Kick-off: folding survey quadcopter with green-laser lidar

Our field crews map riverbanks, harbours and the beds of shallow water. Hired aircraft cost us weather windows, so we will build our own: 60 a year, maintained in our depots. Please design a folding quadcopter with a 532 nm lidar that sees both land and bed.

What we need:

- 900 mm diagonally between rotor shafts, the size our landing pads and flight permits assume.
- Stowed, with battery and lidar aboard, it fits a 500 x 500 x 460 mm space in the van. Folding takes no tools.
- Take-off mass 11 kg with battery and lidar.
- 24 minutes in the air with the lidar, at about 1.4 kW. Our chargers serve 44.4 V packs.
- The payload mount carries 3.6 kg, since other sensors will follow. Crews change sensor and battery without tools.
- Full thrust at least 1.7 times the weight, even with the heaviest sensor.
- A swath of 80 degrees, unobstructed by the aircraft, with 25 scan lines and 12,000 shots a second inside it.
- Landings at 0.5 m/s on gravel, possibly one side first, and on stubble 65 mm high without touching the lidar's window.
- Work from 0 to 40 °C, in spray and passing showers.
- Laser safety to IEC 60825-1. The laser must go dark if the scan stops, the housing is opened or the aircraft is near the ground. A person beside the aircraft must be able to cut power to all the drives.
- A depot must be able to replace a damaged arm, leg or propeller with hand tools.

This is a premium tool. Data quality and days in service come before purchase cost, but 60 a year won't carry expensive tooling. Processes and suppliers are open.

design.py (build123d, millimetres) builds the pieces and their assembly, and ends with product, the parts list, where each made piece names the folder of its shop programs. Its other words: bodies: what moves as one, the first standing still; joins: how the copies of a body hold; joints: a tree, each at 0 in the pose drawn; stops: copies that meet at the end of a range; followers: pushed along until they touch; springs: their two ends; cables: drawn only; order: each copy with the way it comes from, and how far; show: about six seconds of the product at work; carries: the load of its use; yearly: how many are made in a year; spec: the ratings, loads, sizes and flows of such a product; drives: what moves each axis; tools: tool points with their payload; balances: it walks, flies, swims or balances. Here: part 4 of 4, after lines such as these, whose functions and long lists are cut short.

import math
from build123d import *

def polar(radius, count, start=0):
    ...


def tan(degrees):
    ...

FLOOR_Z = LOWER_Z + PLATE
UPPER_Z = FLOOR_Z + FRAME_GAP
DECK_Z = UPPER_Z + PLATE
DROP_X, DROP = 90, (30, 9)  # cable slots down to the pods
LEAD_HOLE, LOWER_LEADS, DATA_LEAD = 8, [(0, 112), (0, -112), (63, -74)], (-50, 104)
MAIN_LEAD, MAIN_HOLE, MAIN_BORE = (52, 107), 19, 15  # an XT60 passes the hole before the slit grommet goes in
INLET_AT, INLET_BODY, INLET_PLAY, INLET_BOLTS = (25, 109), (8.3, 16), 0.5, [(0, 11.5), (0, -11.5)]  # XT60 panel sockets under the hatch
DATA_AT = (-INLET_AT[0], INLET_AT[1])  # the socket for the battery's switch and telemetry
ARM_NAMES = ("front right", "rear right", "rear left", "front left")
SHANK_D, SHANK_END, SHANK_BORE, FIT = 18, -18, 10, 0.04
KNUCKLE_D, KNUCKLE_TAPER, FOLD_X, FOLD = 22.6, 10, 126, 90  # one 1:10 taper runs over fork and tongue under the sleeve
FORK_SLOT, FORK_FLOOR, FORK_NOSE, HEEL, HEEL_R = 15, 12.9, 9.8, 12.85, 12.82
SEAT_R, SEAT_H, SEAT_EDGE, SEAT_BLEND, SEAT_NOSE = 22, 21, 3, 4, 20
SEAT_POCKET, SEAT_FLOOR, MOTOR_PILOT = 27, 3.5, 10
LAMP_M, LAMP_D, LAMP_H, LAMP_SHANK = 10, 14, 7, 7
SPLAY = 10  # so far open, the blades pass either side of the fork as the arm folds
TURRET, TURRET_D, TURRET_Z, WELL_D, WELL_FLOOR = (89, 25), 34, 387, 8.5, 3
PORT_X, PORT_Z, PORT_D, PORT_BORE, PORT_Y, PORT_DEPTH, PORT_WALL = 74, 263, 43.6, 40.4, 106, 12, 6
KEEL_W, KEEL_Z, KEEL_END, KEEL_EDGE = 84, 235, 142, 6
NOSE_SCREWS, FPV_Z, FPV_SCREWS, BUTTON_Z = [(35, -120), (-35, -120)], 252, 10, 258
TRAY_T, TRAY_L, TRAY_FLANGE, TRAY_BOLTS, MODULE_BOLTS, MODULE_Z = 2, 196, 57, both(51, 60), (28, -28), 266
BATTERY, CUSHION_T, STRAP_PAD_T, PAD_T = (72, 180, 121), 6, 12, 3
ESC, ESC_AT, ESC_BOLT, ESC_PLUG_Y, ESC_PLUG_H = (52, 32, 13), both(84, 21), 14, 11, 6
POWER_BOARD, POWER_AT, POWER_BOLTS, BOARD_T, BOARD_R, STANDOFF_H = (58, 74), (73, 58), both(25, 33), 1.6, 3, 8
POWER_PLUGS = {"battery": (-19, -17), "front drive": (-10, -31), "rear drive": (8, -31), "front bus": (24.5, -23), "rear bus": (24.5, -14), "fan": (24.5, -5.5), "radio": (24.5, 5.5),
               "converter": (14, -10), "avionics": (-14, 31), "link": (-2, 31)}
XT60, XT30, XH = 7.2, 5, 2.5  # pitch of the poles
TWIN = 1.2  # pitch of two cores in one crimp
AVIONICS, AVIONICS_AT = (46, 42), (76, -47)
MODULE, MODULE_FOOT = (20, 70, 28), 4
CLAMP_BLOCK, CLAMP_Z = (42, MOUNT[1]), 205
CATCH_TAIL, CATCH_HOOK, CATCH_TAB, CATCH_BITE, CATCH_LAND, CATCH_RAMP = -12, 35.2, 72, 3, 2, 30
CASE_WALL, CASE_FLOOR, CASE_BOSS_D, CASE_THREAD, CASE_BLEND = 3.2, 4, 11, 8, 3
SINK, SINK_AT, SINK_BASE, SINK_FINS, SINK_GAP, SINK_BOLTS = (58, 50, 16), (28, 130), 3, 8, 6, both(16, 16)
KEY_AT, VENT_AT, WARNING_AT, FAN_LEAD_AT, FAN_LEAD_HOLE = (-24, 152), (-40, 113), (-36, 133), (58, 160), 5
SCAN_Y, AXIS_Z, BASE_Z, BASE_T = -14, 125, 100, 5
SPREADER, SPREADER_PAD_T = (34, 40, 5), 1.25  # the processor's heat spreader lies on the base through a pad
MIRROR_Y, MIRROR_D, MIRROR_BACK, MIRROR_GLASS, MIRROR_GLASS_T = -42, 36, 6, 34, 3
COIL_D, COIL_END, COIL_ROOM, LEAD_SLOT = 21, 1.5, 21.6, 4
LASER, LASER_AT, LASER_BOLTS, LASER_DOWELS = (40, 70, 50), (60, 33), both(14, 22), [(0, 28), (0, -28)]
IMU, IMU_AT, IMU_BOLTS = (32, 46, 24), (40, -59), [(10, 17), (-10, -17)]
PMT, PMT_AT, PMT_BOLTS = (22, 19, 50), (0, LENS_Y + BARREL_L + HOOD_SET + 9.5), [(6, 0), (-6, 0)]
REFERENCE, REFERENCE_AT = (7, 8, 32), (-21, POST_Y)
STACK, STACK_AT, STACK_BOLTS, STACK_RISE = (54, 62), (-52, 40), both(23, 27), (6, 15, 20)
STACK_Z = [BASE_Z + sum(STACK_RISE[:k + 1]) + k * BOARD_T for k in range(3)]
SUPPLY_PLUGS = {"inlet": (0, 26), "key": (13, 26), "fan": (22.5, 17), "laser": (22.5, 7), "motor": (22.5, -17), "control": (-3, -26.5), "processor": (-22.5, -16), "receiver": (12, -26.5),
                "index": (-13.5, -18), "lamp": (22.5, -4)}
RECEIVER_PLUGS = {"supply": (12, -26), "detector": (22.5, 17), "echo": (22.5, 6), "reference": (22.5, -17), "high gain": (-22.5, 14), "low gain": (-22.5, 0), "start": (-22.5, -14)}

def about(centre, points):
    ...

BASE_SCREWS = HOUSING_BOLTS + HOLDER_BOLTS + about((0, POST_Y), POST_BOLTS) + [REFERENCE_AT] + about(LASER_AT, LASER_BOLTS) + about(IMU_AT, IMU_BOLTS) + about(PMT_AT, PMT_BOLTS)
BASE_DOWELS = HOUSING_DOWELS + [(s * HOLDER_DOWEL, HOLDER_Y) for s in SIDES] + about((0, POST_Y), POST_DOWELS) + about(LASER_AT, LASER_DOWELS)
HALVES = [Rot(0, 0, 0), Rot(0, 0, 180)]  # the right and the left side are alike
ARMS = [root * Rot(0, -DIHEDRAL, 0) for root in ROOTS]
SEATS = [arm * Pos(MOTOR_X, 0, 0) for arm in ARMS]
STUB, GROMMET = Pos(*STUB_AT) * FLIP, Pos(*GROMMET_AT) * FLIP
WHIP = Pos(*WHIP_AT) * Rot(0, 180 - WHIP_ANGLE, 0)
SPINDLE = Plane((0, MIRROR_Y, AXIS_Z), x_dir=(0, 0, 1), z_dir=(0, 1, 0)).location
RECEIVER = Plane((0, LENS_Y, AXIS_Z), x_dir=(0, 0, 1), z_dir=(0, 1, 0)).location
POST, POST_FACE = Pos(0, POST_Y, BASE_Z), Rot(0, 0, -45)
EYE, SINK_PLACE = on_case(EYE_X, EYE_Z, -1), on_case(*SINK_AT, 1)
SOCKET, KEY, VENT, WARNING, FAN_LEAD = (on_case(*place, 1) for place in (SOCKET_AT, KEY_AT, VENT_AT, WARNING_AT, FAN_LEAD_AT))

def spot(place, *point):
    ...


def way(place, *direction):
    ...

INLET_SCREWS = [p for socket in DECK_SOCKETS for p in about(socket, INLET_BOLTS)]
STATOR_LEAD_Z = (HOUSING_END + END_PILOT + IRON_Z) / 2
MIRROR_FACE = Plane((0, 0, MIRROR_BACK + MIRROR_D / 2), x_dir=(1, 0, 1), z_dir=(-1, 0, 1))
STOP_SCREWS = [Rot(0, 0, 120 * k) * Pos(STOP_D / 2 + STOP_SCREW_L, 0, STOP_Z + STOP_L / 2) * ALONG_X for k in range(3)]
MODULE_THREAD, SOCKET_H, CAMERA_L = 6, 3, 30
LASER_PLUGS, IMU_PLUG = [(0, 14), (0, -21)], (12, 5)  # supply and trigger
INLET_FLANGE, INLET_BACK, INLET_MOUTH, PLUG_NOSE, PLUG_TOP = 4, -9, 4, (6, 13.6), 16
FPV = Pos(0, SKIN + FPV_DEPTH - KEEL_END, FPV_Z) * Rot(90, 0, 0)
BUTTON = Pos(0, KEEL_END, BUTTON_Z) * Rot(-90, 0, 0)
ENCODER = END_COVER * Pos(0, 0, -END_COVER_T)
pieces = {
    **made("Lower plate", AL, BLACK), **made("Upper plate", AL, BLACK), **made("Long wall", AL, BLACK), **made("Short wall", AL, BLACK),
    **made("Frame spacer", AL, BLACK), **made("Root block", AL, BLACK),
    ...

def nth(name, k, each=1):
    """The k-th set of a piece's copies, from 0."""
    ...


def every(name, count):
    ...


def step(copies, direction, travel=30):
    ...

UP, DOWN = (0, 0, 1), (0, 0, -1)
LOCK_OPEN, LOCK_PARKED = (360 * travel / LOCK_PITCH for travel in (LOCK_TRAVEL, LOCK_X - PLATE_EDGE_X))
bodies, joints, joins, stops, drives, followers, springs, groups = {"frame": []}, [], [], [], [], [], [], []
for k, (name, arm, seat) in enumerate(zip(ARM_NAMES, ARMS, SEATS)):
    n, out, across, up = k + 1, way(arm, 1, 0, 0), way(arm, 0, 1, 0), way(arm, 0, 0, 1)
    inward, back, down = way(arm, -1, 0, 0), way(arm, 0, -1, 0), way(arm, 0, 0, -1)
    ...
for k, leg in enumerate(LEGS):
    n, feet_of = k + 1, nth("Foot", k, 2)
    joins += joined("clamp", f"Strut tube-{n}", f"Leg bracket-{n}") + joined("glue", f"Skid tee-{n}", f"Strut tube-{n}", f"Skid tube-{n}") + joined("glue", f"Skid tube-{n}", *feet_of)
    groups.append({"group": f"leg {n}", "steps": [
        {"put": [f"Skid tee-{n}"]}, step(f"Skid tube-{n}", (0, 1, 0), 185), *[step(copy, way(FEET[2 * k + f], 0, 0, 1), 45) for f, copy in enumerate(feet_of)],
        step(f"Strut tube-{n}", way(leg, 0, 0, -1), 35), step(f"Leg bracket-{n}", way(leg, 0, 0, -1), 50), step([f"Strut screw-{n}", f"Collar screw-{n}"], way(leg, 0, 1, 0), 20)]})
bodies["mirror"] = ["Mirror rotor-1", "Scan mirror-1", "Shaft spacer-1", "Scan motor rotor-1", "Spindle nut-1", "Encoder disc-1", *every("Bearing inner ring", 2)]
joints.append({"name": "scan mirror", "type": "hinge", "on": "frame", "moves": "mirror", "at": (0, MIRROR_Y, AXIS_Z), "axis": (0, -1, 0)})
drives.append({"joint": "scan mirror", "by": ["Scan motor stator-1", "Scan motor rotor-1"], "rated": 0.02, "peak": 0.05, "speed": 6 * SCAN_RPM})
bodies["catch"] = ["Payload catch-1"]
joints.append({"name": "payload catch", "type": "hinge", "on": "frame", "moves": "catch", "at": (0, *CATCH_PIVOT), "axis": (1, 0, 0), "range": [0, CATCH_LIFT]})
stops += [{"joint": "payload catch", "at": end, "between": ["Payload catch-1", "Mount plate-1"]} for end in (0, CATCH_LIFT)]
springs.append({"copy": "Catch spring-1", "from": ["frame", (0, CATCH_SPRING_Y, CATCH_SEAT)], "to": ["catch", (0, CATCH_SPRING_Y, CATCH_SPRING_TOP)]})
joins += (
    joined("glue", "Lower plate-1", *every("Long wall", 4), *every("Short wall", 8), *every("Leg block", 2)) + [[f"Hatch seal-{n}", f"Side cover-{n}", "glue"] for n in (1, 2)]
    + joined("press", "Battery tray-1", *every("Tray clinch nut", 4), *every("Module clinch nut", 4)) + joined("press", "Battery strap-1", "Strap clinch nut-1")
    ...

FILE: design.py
AFT, FORE, RIGHT, LEFT = (0, 1, 0), (0, -1, 0), (1, 0, 0), (-1, 0, 0)
OUT_OF_EYE, OUT_OF_REAR = way(EYE, 0, 0, 1), way(KEY, 0, 0, 1)
groups += [
    {"group": "mirror", "steps": [
        {"put": ["Mirror rotor-1"]}, step("Scan mirror-1", way(SPINDLE * MIRROR_FACE.location, 0, 0, 1), 10)]},
    {"group": "scanner", "steps": [
        {"put": ["Spindle housing-1"]}, step(["Bearing outer ring-1", "Bearing inner ring-1"], FORE, 35), step(["Bearing spacer-1", "Shaft spacer-1"], FORE), step("Preload spring-1", FORE),
        step(["Bearing outer ring-2", "Bearing inner ring-2"], FORE), step("Bearing retainer-1", FORE), step("@mirror", AFT, 50),
        step(["Scan motor stator-1", "Scan motor rotor-1"], FORE), step("Spindle nut-1", FORE, 15), step("Spindle cover-1", FORE, 15),
        step(["Encoder head-1", "Encoder disc-1"], FORE, 15), step(every("Encoder screw", 2), FORE, 15)]},
    {"group": "receiver", "steps": [
        {"put": ["Receiver barrel-1"]}, step("Receiver lens-1", FORE), step("Lens ring-1", FORE), step("Filter-1", FORE, 10), step("Field stop-1", AFT, 10),
        step("Barrel holder-1", AFT), step("Barrel screw-1", UP, 12),
        *[step(f"Aiming screw-{k + 1}", way(RECEIVER * place, 0, 0, 1), 10) for k, place in enumerate(STOP_SCREWS)], step("Detector hood-1", AFT, 10)]},
    {"group": "bench", "steps": [
        {"put": ["Optical base-1"]}, step(every("Bench dowel", len(BASE_DOWELS)), UP, 12), step("Fold post-1", UP), step("Fold mirror-1", way(POST * POST_FACE, 1, 0, 0), 8),
        step("@scanner", UP, 60), step("@receiver", UP, 60), step(["Laser-1", "Inertial unit-1", "Reference diode-1"], UP, 60), step("Photomultiplier-1", AFT),
        step(every("Bench screw", len(BASE_SCREWS)), DOWN, 15),
        *[step(copies, UP) for copies in (every("Low standoff", 4), "Processor pad-1", "Processor-1", every("Middle standoff", 4), "Receiver board-1", every("High standoff", 4), "Supply board-1", every("Stack screw", 4))]]},
    {"group": "lid", "steps": [
        {"put": ["Lidar lid-1"]}, step(["Lid magnet-1", "Desiccant-1"], DOWN, 15), step(every("Shoe dowel", 2), UP, 10), step("Payload shoe-1", UP, 15),
        step(every("Shoe screw", 4), UP, 40), step("Key pin-1", UP, 12)]},
    {"group": "lidar", "steps": [
        {"put": ["Lidar case-1"]}, *[step(copies, DOWN, 15) for copies in ("Window gasket-1", "Window glass-1", "Window gasket-2", "Window frame-1", every("Window screw", 6))],
        step(every("Gap pad", 2), UP, 90), step("@bench", UP, 80), step(every("Seat screw", 3), UP, 80), {"put": ["Survey camera-1"], "path": [[0, 6, 0], [0, 0, 60]]},
        step("Bezel gasket-1", OUT_OF_EYE, 10), step("Port bezel-1", OUT_OF_EYE, 15), step("Port glass-1", OUT_OF_EYE, 10),
        *[step(copies, OUT_OF_REAR, 35) for copies in (["Lidar socket-1", "Key switch-1", "Vent-1", "Emission lamp-1", "Fan grommet-1"], "Heat sink-1", "Lidar fan-1", every("Sink screw", 4))],
        {"put": ["Panel nut-2", "Panel nut-3"], "path": [way(KEY, 0, 0, -12.5), [0, 0, 30]]}, step("Lid gasket-1", UP, 10), step("@lid", UP), step(every("Lid screw", 6), UP)]},
    {"group": "mount", "steps": [
        {"put": ["Mount plate-1"]}, step("Stop pin-1", DOWN, 15), step("Catch spring-1", UP, 20), step("Payload catch-1", UP, 25), step("Catch pin-1", RIGHT, 40),
        step(nth("Isolator", 0, 4), UP, 10), step(nth("Isolator", 1, 4), DOWN, 25), step(every("Isolator sleeve", 4), UP, 15), step(nth("Isolator washer", 1, 4), UP, 10)]},
    {"group": "tray", "steps": [
        {"put": ["Battery tray-1"]}, step(every("Tray clinch nut", 4), UP, 10),
        step(nth("Module clinch nut", 0, 2), LEFT, 10), step(nth("Module clinch nut", 1, 2), RIGHT, 10), step("Battery pad-1", UP, 60)]},
    {"group": "nose", "steps": [{"put": ["Nose cover-1"]}, step("Pilot camera-1", AFT, 50), step(every("Camera screw", 2), FORE, 12)]},
    {"group": "tail", "steps": [{"put": ["Tail cover-1"]}, step("Arming button-1", AFT, 20), step("Panel nut-1", FORE, 50)]},
    {"group": "right pod", "steps": [
        {"put": ["Right pod-1"]}, step("Pod fan-1", FORE), step(nth("Pod fan screw", 0, 2), FORE), step("Stub antenna-1", DOWN, 12), step("Radio antenna nut-1", UP, 15),
        step("Whip antenna-1", way(WHIP, 0, 0, 1), 12), step("Radio antenna nut-2", way(WHIP, 0, 0, -1), 35)]},
    {"group": "left pod", "steps": [{"put": ["Left pod-1"]}, step("Pod fan-2", FORE), step(nth("Pod fan screw", 1, 2), FORE), step("Grommet-1", DOWN, 12)]},
    {"group": "deck", "steps": [
        {"put": ["Upper plate-1"]}, step(every("Deck clinch nut", 2) + every("Deck standoff", 8), DOWN, 12), step(["Plate grommet-4", *every("Main grommet", 2)], UP, 10),
        step([*every("Battery socket", 2), "Battery data socket-1"], DOWN, 10), step(every("Socket screw", len(INLET_SCREWS)), UP, 10)]},
    {"group": "strap", "steps": [{"put": ["Battery strap-1"]}, step("Strap clinch nut-1", DOWN, 10), step("Strap pad-1", DOWN, 60)]},
    *[{"group": f"cover {n}", "steps": [{"put": [f"Side cover-{n}"]}, step(f"Satellite antenna-{n}", UP, 15), step(f"Antenna nut-{n}", DOWN, 70), step(f"Hatch seal-{n}", UP, 80)]} for n in (1, 2)]]

order = groups + [
    {"put": ["Lower plate-1"]}, step(every("Plate grommet", 3), UP, 10), step("@tray", UP, 60), step(every("Tray screw", 4), UP, 15), step(every("Tray nut", 4), DOWN, 12),
    step(every("Motor controller", 4), UP), step(every("Controller screw", 8), DOWN, 12),
    step("Radio-1", RIGHT, 20), step("Lidar converter-1", LEFT, 20), step(nth("Module screw", 0, 2), RIGHT, 25), step(nth("Module screw", 1, 2), LEFT, 25),
    step("@nose", DOWN, 60), step("@tail", DOWN, 60), step(every("Keel screw", 4), UP, 15),
    *[step(f"@{name} arm", UP, 70) for name in ARM_NAMES], step(every("Lower root screw", 16), DOWN, 12),
    step("@right pod", DOWN, 50), step("@left pod", DOWN, 50), step(every("Frame spacer", 8), UP), step(every("Pod screw", 8), DOWN, 15),
    step(every("Long wall", 4), UP), step(every("Short wall", 8), UP), step(every("Leg block", 2), UP), step("@deck", UP), step(every("Upper root screw", 16), UP, 12),
    step("@leg 1", DOWN), step("@leg 2", DOWN), step(every("Leg screw", 8), UP, 40),
    step(every("Power board", 2), UP), step(every("Board screw", 8), UP, 12), step(every("Avionics pad", 2), UP, 10), step(["Satellite receiver-1", "Flight controller-1"], UP),
    step("@mount", DOWN), step(nth("Isolator washer", 0, 4), DOWN, 10), step(every("Isolator screw", 4), DOWN, 20),
    {**step("@lidar", FORE, 220), "aside": {"Payload catch-1": [0, 0, CATCH_BITE + 0.2]}}, step("Payload lock screw-1", RIGHT, 15), step("Lidar plug-1", OUT_OF_REAR, 10),
    step("@cover 1", UP, 80), step("@cover 2", UP, 80), step(every("Cover screw", 8), UP, 40), step("Radome-1", UP, 70),
    step("Battery-1", UP, 150), step("@strap", UP, 80), step(every("Strap thumb screw", 2), UP, 15), step([*every("Battery plug", 2), "Battery data plug-1"], UP, 15),
    step("Battery hatch-1", UP, 80), step("Knob seal-1", UP, 10), step("Hatch knob-1", UP),
    *[s for k, (name, arm) in enumerate(zip(ARM_NAMES, ARMS)) for s in (step(f"@{name} propeller", way(arm, 0, 0, -1), 15), step(nth("Hub screw", k, 2), way(arm, 0, 0, -1)))]]


# ======== Wiring

BEND = 3.1  # cable diameters
POLES = (("black", -1), ("red", 1))


def run(body, d, points):
    """Straight from point to point, round each corner in an arc."""
    points = [Vector(p) for p in points]
    ways = [(b - a).normalized() for a, b in zip(points, points[1:])]
    marks = [(points[0], ways[0])]
    for corner, before, after in zip(points[1:], ways, ways[1:]):
        short = BEND * d * tan(before.get_angle(after) / 2)
        marks += [(corner - before * short, before), (corner + after * short, after)]
    marks.append((points[-1], ways[-1]))
    return [[body, [round(v, 2) for v in p], [round(v, 4) for v in w]] for k, (p, w) in enumerate(marks) if k == 0 or (p - marks[k - 1][0]).length > 0.5]


def cable(d, colour, *points, place=Pos()):
    return {"d": d, "finish": f"{colour} rubber", "through": run("frame", d, [spot(place, *p) for p in points])}


def pair(d, apart, *points, place=Pos()):
    """A red and a black core side by side."""
    return [cable(d, colour, *[Vector(p) + Vector(apart) * s / 2 for p in points], place=place) for colour, s in POLES]


def rising(centre, plugs, z):
    """For a board whose top is at z: the way up from a plug to a height."""
    def up_from(name, height):
        foot = about(centre, [plugs[name]])[0]
        return (*foot, z), (*foot, height)
    return up_from


def arm_wire(k, d, colour, y, z, *end):
    """From its motor controller through root block, knuckle and tube."""
    arm, side = ARMS[k], (1, -1)[k % 2]
    corner = spot(arm, 2 * SHANK_END + side * y * tan(22.5), y, z)
    start = (corner[0], math.copysign(ESC_AT[0][1] + ESC[1] / 2 + SOCKET_H, corner[1]), corner[2] - 3)
    fixed = run("frame", d, [start, corner, spot(arm, FOLD_X - HEEL, y, z)])
    folding = run(f"{ARM_NAMES[k]} arm", d, [spot(arm, FOLD_X + HEEL, y, z), *[spot(SEATS[k], x, y, height) for x, height in end]])
    return {"d": d, "finish": f"{colour} rubber", "through": fixed + folding}


power, supply, receiver = (rising(centre, plugs, z + BOARD_T) for centre, plugs, z in (
    (POWER_AT, POWER_PLUGS, UPPER_Z + STANDOFF_H), (STACK_AT, SUPPLY_PLUGS, STACK_Z[2]), (STACK_AT, RECEIVER_PLUGS, STACK_Z[1])))
ESC_PLUG, ESC_PLUG_Z = ESC_AT[0][1] - ESC_PLUG_Y, FLOOR_Z + ESC[2] + ESC_PLUG_H
SHELF_SIDE, SHELF_END = AVIONICS_AT[0] - AVIONICS[0] / 2 - SOCKET_H, AVIONICS[1] / 2 - AVIONICS_AT[1] + SOCKET_H
LASER_SUPPLY, LASER_TRIGGER = about(LASER_AT, LASER_PLUGS)
SHELF_Z, SMA_Z, STUD_Z = DECK_Z + PAD_T + 6, DECK_Z + PAD_T + 20, TURRET_Z - 10
MODULE_X, MODULE_END, FAN_HUB_Z = KEEL_W / 2 + MODULE[0], MODULE[1] / 2, PORT_Z + 3.5
CHIP_Z, CHIP_X, CHIP_Y, UNIT_TOP = STACK_Z[0] + BOARD_T + 2.5, STACK_AT[0] - SPREADER[0] / 2, STACK_AT[1] - SPREADER[1] / 2, BASE_Z + LASER[2] + SOCKET_H
UNDER_DECK, ON_DECK, PAST_STRAP, FAN_Z = FLOOR_Z + 4, DECK_Z + 1.5, 130, SINK[2] + 5
STATOR_LEAD_Y, ENCODER_Y = MIRROR_Y + STATOR_LEAD_Z, spot(ENCODER, 0, 0, -4.5)[1]


def processor(x, y):
    return (x, CHIP_Y, CHIP_Z), (x, y, CHIP_Z)


# Rails
#   44.4 V, 2 x 55 A peak: the battery, behind its own solid-state switch, by a lead to each XT60 in the deck and a 12 AWG pair on to each power board.
#   44.4 V, 5 A: behind each power board's fuse, for its two converters and, on the left, the lidar converter.
#   12 V, 3.5 A: each power board, for its pod fan and the radio, which feeds the pilot camera.
#   5.3 V, 3.5 A: both power boards, through diodes that leave 5 V, to the flight controller and the satellite receiver.
#   24 V, 3.1 A: the lidar converter, by the lidar's cable to the supply board and its 3 A fuse; each pole on two 26 AWG cores and two 1.5 A contacts.
#     The M12 plug: 1 and 2, 24 V; 3 and 4, return; 5 and 6, CAN; 7 and 8, time pulse; 9 to 12, free.
#   5 V, 3.5 A: the supply board, for processor and receiver board.
# Loads
#   Rotor motors, 25 A peak: a 40 A controller each, fed by a 16 AWG pair from an XT30 and commanded over CAN; three 16 AWG phases in the arm.
#   Navigation lamps: the lamp output of the arm's controller, beside the phases. A braided sleeve guards the four wires through spring and knuckle.
#   Arming button: hard-wired, by the data socket, to the battery's switch. Let out, it takes the 44.4 V off all four drives, whatever the flight controller does.
#     The pack is fitted and the hatch shut with it out. Turning rotors are stopped from afar: the radio's motor cut goes over CAN straight to the controllers.
#   Battery telemetry (current, charge, cell volts, temperature): CAN, by the data socket to the flight controller.
#   Time pulse: the satellite receiver, by its link lead, the left power board, the converter and the lidar's cable to the processor.
#   Satellite antennas, radio antennas: coaxial leads to receiver and radio. Pod fans: the power boards' fan plugs, through the drop slots.
#   Scan motor, 1 A: the supply board's three half bridges. Its encoder, the inertial unit and the survey camera: the processor.
#   Laser, 1.1 A, and emission lamp: the supply board, cut by key switch, lid reed, 0.1 s without the index, which comes straight from the encoder,
#     or the processor's height signal; the shutter then falls shut. The processor triggers it. Lidar fan: the supply board.
# On the power and supply boards, plugs of unlike pin-out differ in series or number of poles, so no lead fits a wrong socket.
# Leads that pass an arm or a small grommet have crimp contacts, which are threaded one by one and then latched into their keyed housings.
cables = []
for k in range(len(ARMS)):
    cables += [arm_wire(k, 3, colour, y, z, (-MOTOR_PILOT / 2, z)) for colour, (z, y) in zip(("black", "red", "yellow"), polar(1.85, 3, 180))]
    cables.append(arm_wire(k, 1.6, "white", 0, 3.6, (-MOTOR_PILOT, 3.6), (0, 5), (SEAT_NOSE - LAMP_SHANK, 3)))
for half, ahead in zip(HALVES, (-1, 1)):
    for (colour, s), height in zip(POLES, (354, 349)):
        (pole, lead), (x, y, board_top) = [(x, y - s * XT60 / 2) for x, y in (INLET_AT, MAIN_LEAD)], power("battery", 0)[0]
        cables += [cable(4, colour, (*pole, UPPER_Z + PLUG_TOP), (*pole, height), (pole[0], BATTERY[1] / 2, height), place=half),
                   cable(4, colour, (*pole, UPPER_Z + INLET_BACK), (*pole, UNDER_DECK), (*lead, UNDER_DECK), (*lead, height), *[(x, y + s * XT60 / 2, z) for z in (height, board_top)], place=half)]
    for name, y in (("front drive", -ESC_PLUG), ("rear drive", ESC_PLUG - 2)):
        foot, top = power(name, 348)
        cables += pair(3, (XT30, 0), foot, top, (top[0], y, top[2]), (top[0], y, ESC_PLUG_Z), place=half)
    cables += [
        cable(2, "blue", *power("front bus", 338), (100, -ESC_PLUG, 338), (100, -ESC_PLUG, ESC_PLUG_Z), place=half),
        cable(2, "blue", *power("rear bus", 342), (105, ESC_PLUG, 342), (105, ESC_PLUG, ESC_PLUG_Z), place=half),
        cable(2, "black", *power("fan", 346), (95, 0, 346), (95, 0, FAN_HUB_Z), (PORT_X + 2, ahead * 30, FAN_HUB_Z), (PORT_X + 2, ahead * (PORT_Y - PORT_DEPTH), FAN_HUB_Z), place=half),
        cable(2.5, "grey", *power("radio", 351), (DROP_X, 0, 351), (DROP_X, 0, MODULE_Z - 7.5), (MODULE_X, 0, MODULE_Z - 7.5), place=half),
        cable(3, "grey", *power("avionics", 340), (40, 68, 340), (40, -15, 340), (40, AVIONICS_AT[1], SHELF_Z), (SHELF_SIDE, AVIONICS_AT[1], SHELF_Z), place=half),
        cable(2.5, "grey", *power("link", 338), (61, 106, 334), (55, 123, 321), (42, PAST_STRAP, ON_DECK), (-42, PAST_STRAP, ON_DECK), (-62, 102, ON_DECK), (-70, 84, SHELF_Z),
              (-70, SHELF_END, SHELF_Z), place=half)]
cables += [
    cable(3.5, "black", *power("converter", 355), (82, 0, 355), (82, 0, MODULE_Z - 2.5), (MODULE_X, 0, MODULE_Z - 2.5), place=HALVES[1]),
    cable(5, "light grey", (-54, MODULE_END, MODULE_Z), spot(HALVES[1] * GROMMET, 0, 0, -26), spot(HALVES[1] * GROMMET, 0, 0, 35),
          spot(SOCKET, 0, -55, 44), spot(SOCKET, 0, 0, 44), spot(SOCKET, 0, 0, 27)),
    cable(2, "black", (88, AVIONICS_AT[1], SMA_Z), (88, AVIONICS_AT[1], 359), (*TURRET, 359), (*TURRET, STUD_Z)),
    cable(2, "black", (64, AVIONICS_AT[1], SMA_Z), (64, AVIONICS_AT[1], 352), (44, -100, 345), (44, -PAST_STRAP, ON_DECK + 4), (-43, -PAST_STRAP, ON_DECK + 4), (-43, -85, 361),
          (-TURRET[0], -TURRET[1], 361), (-TURRET[0], -TURRET[1], STUD_Z)),
    cable(1.5, "black", (52, -MODULE_END, 260), (52, -50, 260), spot(STUB, 0, 0, -20), spot(STUB, 0, 0, -8)),
    cable(1.5, "black", (58, -MODULE_END, 277), (58, -45, 277), spot(WHIP, 0, 0, -30), spot(WHIP, 0, 0, -8)),
    cable(2, "yellow", spot(BUTTON, 0, 0, -14), *[(*LOWER_LEADS[0], z) for z in (BUTTON_Z, 298)], *[(DATA_AT[0], LOWER_LEADS[0][1], z) for z in (298, UPPER_Z + INLET_BACK)]),
    cable(2, "blue", *[(DATA_AT[0], DATA_LEAD[1], z) for z in (UPPER_Z + INLET_BACK, 298)], *[(*DATA_LEAD, z) for z in (298, SHELF_Z)], (-64, 104, SHELF_Z), (-82, 90, SHELF_Z), (-82, SHELF_END, SHELF_Z)),
    cable(3, "grey", (*DATA_AT, UPPER_Z + PLUG_TOP), (*DATA_AT, 349), (DATA_AT[0], BATTERY[1] / 2, 349)),
    cable(2, "black", spot(FPV, 0, 0, -20), *[(*LOWER_LEADS[1], z) for z in (FPV_Z, 295)], (46, -99, 295), *[(*LOWER_LEADS[2], z) for z in (295, 272)], (47, -55, 272), (47, -MODULE_END, 272)),
    # Inside the lidar
    *[core for off in (-TWIN / 2, TWIN / 2)
      for core in pair(1.1, (XH, 0), *[(x, y - off, z) for x, y, z in supply("inlet", 153.5 + off)], spot(SOCKET, 0, -1 - off, -10))],
    cable(1.6, "blue", spot(SOCKET, -3, 3, -10), (-55, 77, 150), (-55, 77, CHIP_Z), (-55, CHIP_Y + 40, CHIP_Z)),
    cable(1.5, "yellow", *supply("key", 153), spot(KEY, 0, 0, -22), spot(KEY, 0, 0, -15)),
    cable(2.5, "black", *supply("fan", 163), (20, 66, 163), spot(FAN_LEAD, 0, 0, -18), spot(FAN_LEAD, 0, 0, FAN_Z), spot(SINK_PLACE, 10, -30, FAN_Z), spot(SINK_PLACE, 10, -20, FAN_Z)),
    *pair(1.6, (0, 2 * XH), *supply("laser", 159), (*LASER_SUPPLY, 159), (*LASER_SUPPLY, UNIT_TOP)),
    cable(2, "black", *supply("motor", 164), (0, STATOR_LEAD_Y, 164), (0, STATOR_LEAD_Y, AXIS_Z + COIL_D / 2)),
    cable(2, "grey", *supply("control", 156), (-55, 0, 156), *processor(-55, 0)[::-1]),
    *pair(1.6, (XH, 0), *supply("processor", 158), (-66, 0, 158), *processor(-66, 0)[::-1]),
    cable(2, "grey", *supply("receiver", 154), (-36, -1, 154), (-36, -1, 135), *receiver("supply", 135)[::-1]),
    cable(1.5, "yellow", *supply("index", 161), (-20, -58, 161), (3, ENCODER_Y, 161), (3, ENCODER_Y, AXIS_Z + 11.6)),
    cable(1.5, "red", *supply("lamp", 157), (WARNING_AT[0], 76, 157), spot(WARNING, 0, 0, -17), spot(WARNING, 0, 0, -8)),
    cable(2, "black", *processor(-60, -30), spot(EYE, 0, 0, -48), spot(EYE, 0, 0, -CASE_WALL - CAMERA_L - SOCKET_H)),
    cable(1.6, "grey", *processor(-50, -8), (-50, -14, 153), (-22, -52, 153), (0, ENCODER_Y, 153), (0, ENCODER_Y, AXIS_Z + 12)),
    cable(1.6, "grey", *processor(-46, -3), (-46, -3, 158), (*IMU_AT, 158), (*IMU_AT, BASE_Z + IMU[2] + SOCKET_H)),
    cable(1.5, "black", *processor(-42, 3), (-42, 3, 161), (*LASER_TRIGGER, 161), (*LASER_TRIGGER, UNIT_TOP)),
    cable(1.5, "grey", *receiver("detector", 135), (-19, 71, 135), (-PMT[0] / 2, 71, 135)),
    cable(1.1, "black", *receiver("echo", 129), (-23, 50, 129), (-23, 62, 129), (-17, 77, 129), (-PMT[0] / 2, 77, 129)),
    cable(1.5, "black", *receiver("reference", 130), (-22, 20, 130), (-22, REFERENCE_AT[1] + REFERENCE[1] / 2, 130)),
    *[cable(1.1, "black", foot, top, (-83, *top[1:]), (-83, top[1], CHIP_Z), (CHIP_X, top[1], CHIP_Z)) for foot, top in (receiver(name, 130) for name in ("high gain", "low gain", "start"))]]


def on_all_arms(**values):
    return {f"{name} {joint.replace('_', ' ')}": value for name in ARM_NAMES for joint, value in values.items()}


PAYLOAD_KG = 3.6
product = {
    "name": "Folding survey quadcopter with green-laser lidar",
    "yearly": 60,
    "pieces": pieces, "bodies": bodies, "joins": joins, "joints": joints, "stops": stops, "drives": drives, "followers": followers, "springs": springs,
    "cables": cables, "order": order,
    "balances": True,
    "tools": [{"on": "Mount plate-1", "at": [0, 0, CLAMP_Z], "payload_kg": PAYLOAD_KG}],
    "carries": [{"on": ["Mount plate-1"], "newtons": round(9.81 * PAYLOAD_KG)}],
    "show": [
        {"move": on_all_arms(lock=LOCK_OPEN, blade_A=SPLAY, blade_B=SPLAY), "seconds": 0.6},
        {"move": on_all_arms(fold=FOLD), "seconds": 0.7}, {"move": on_all_arms(fold=0), "seconds": 0.7},
        {"move": on_all_arms(lock=0), "seconds": 0.5}, {"move": on_all_arms(blade_A=90, blade_B=90), "seconds": 0.8},
        {"move": {**on_all_arms(rotor=2160), "scan mirror": 1080}, "seconds": 3, "steady": True}],
    "spec": {"grams": 11000, "volts": 44.4, "watts": 1400, "run_hours": 0.4,
             "loads": [{"on": f"Motor seat-{k + 1}", "newtons": 57, "way": way(seat, 0, 0, 1), "at": spot(seat, 0, 0, 0)} for k, seat in enumerate(SEATS)]},
}
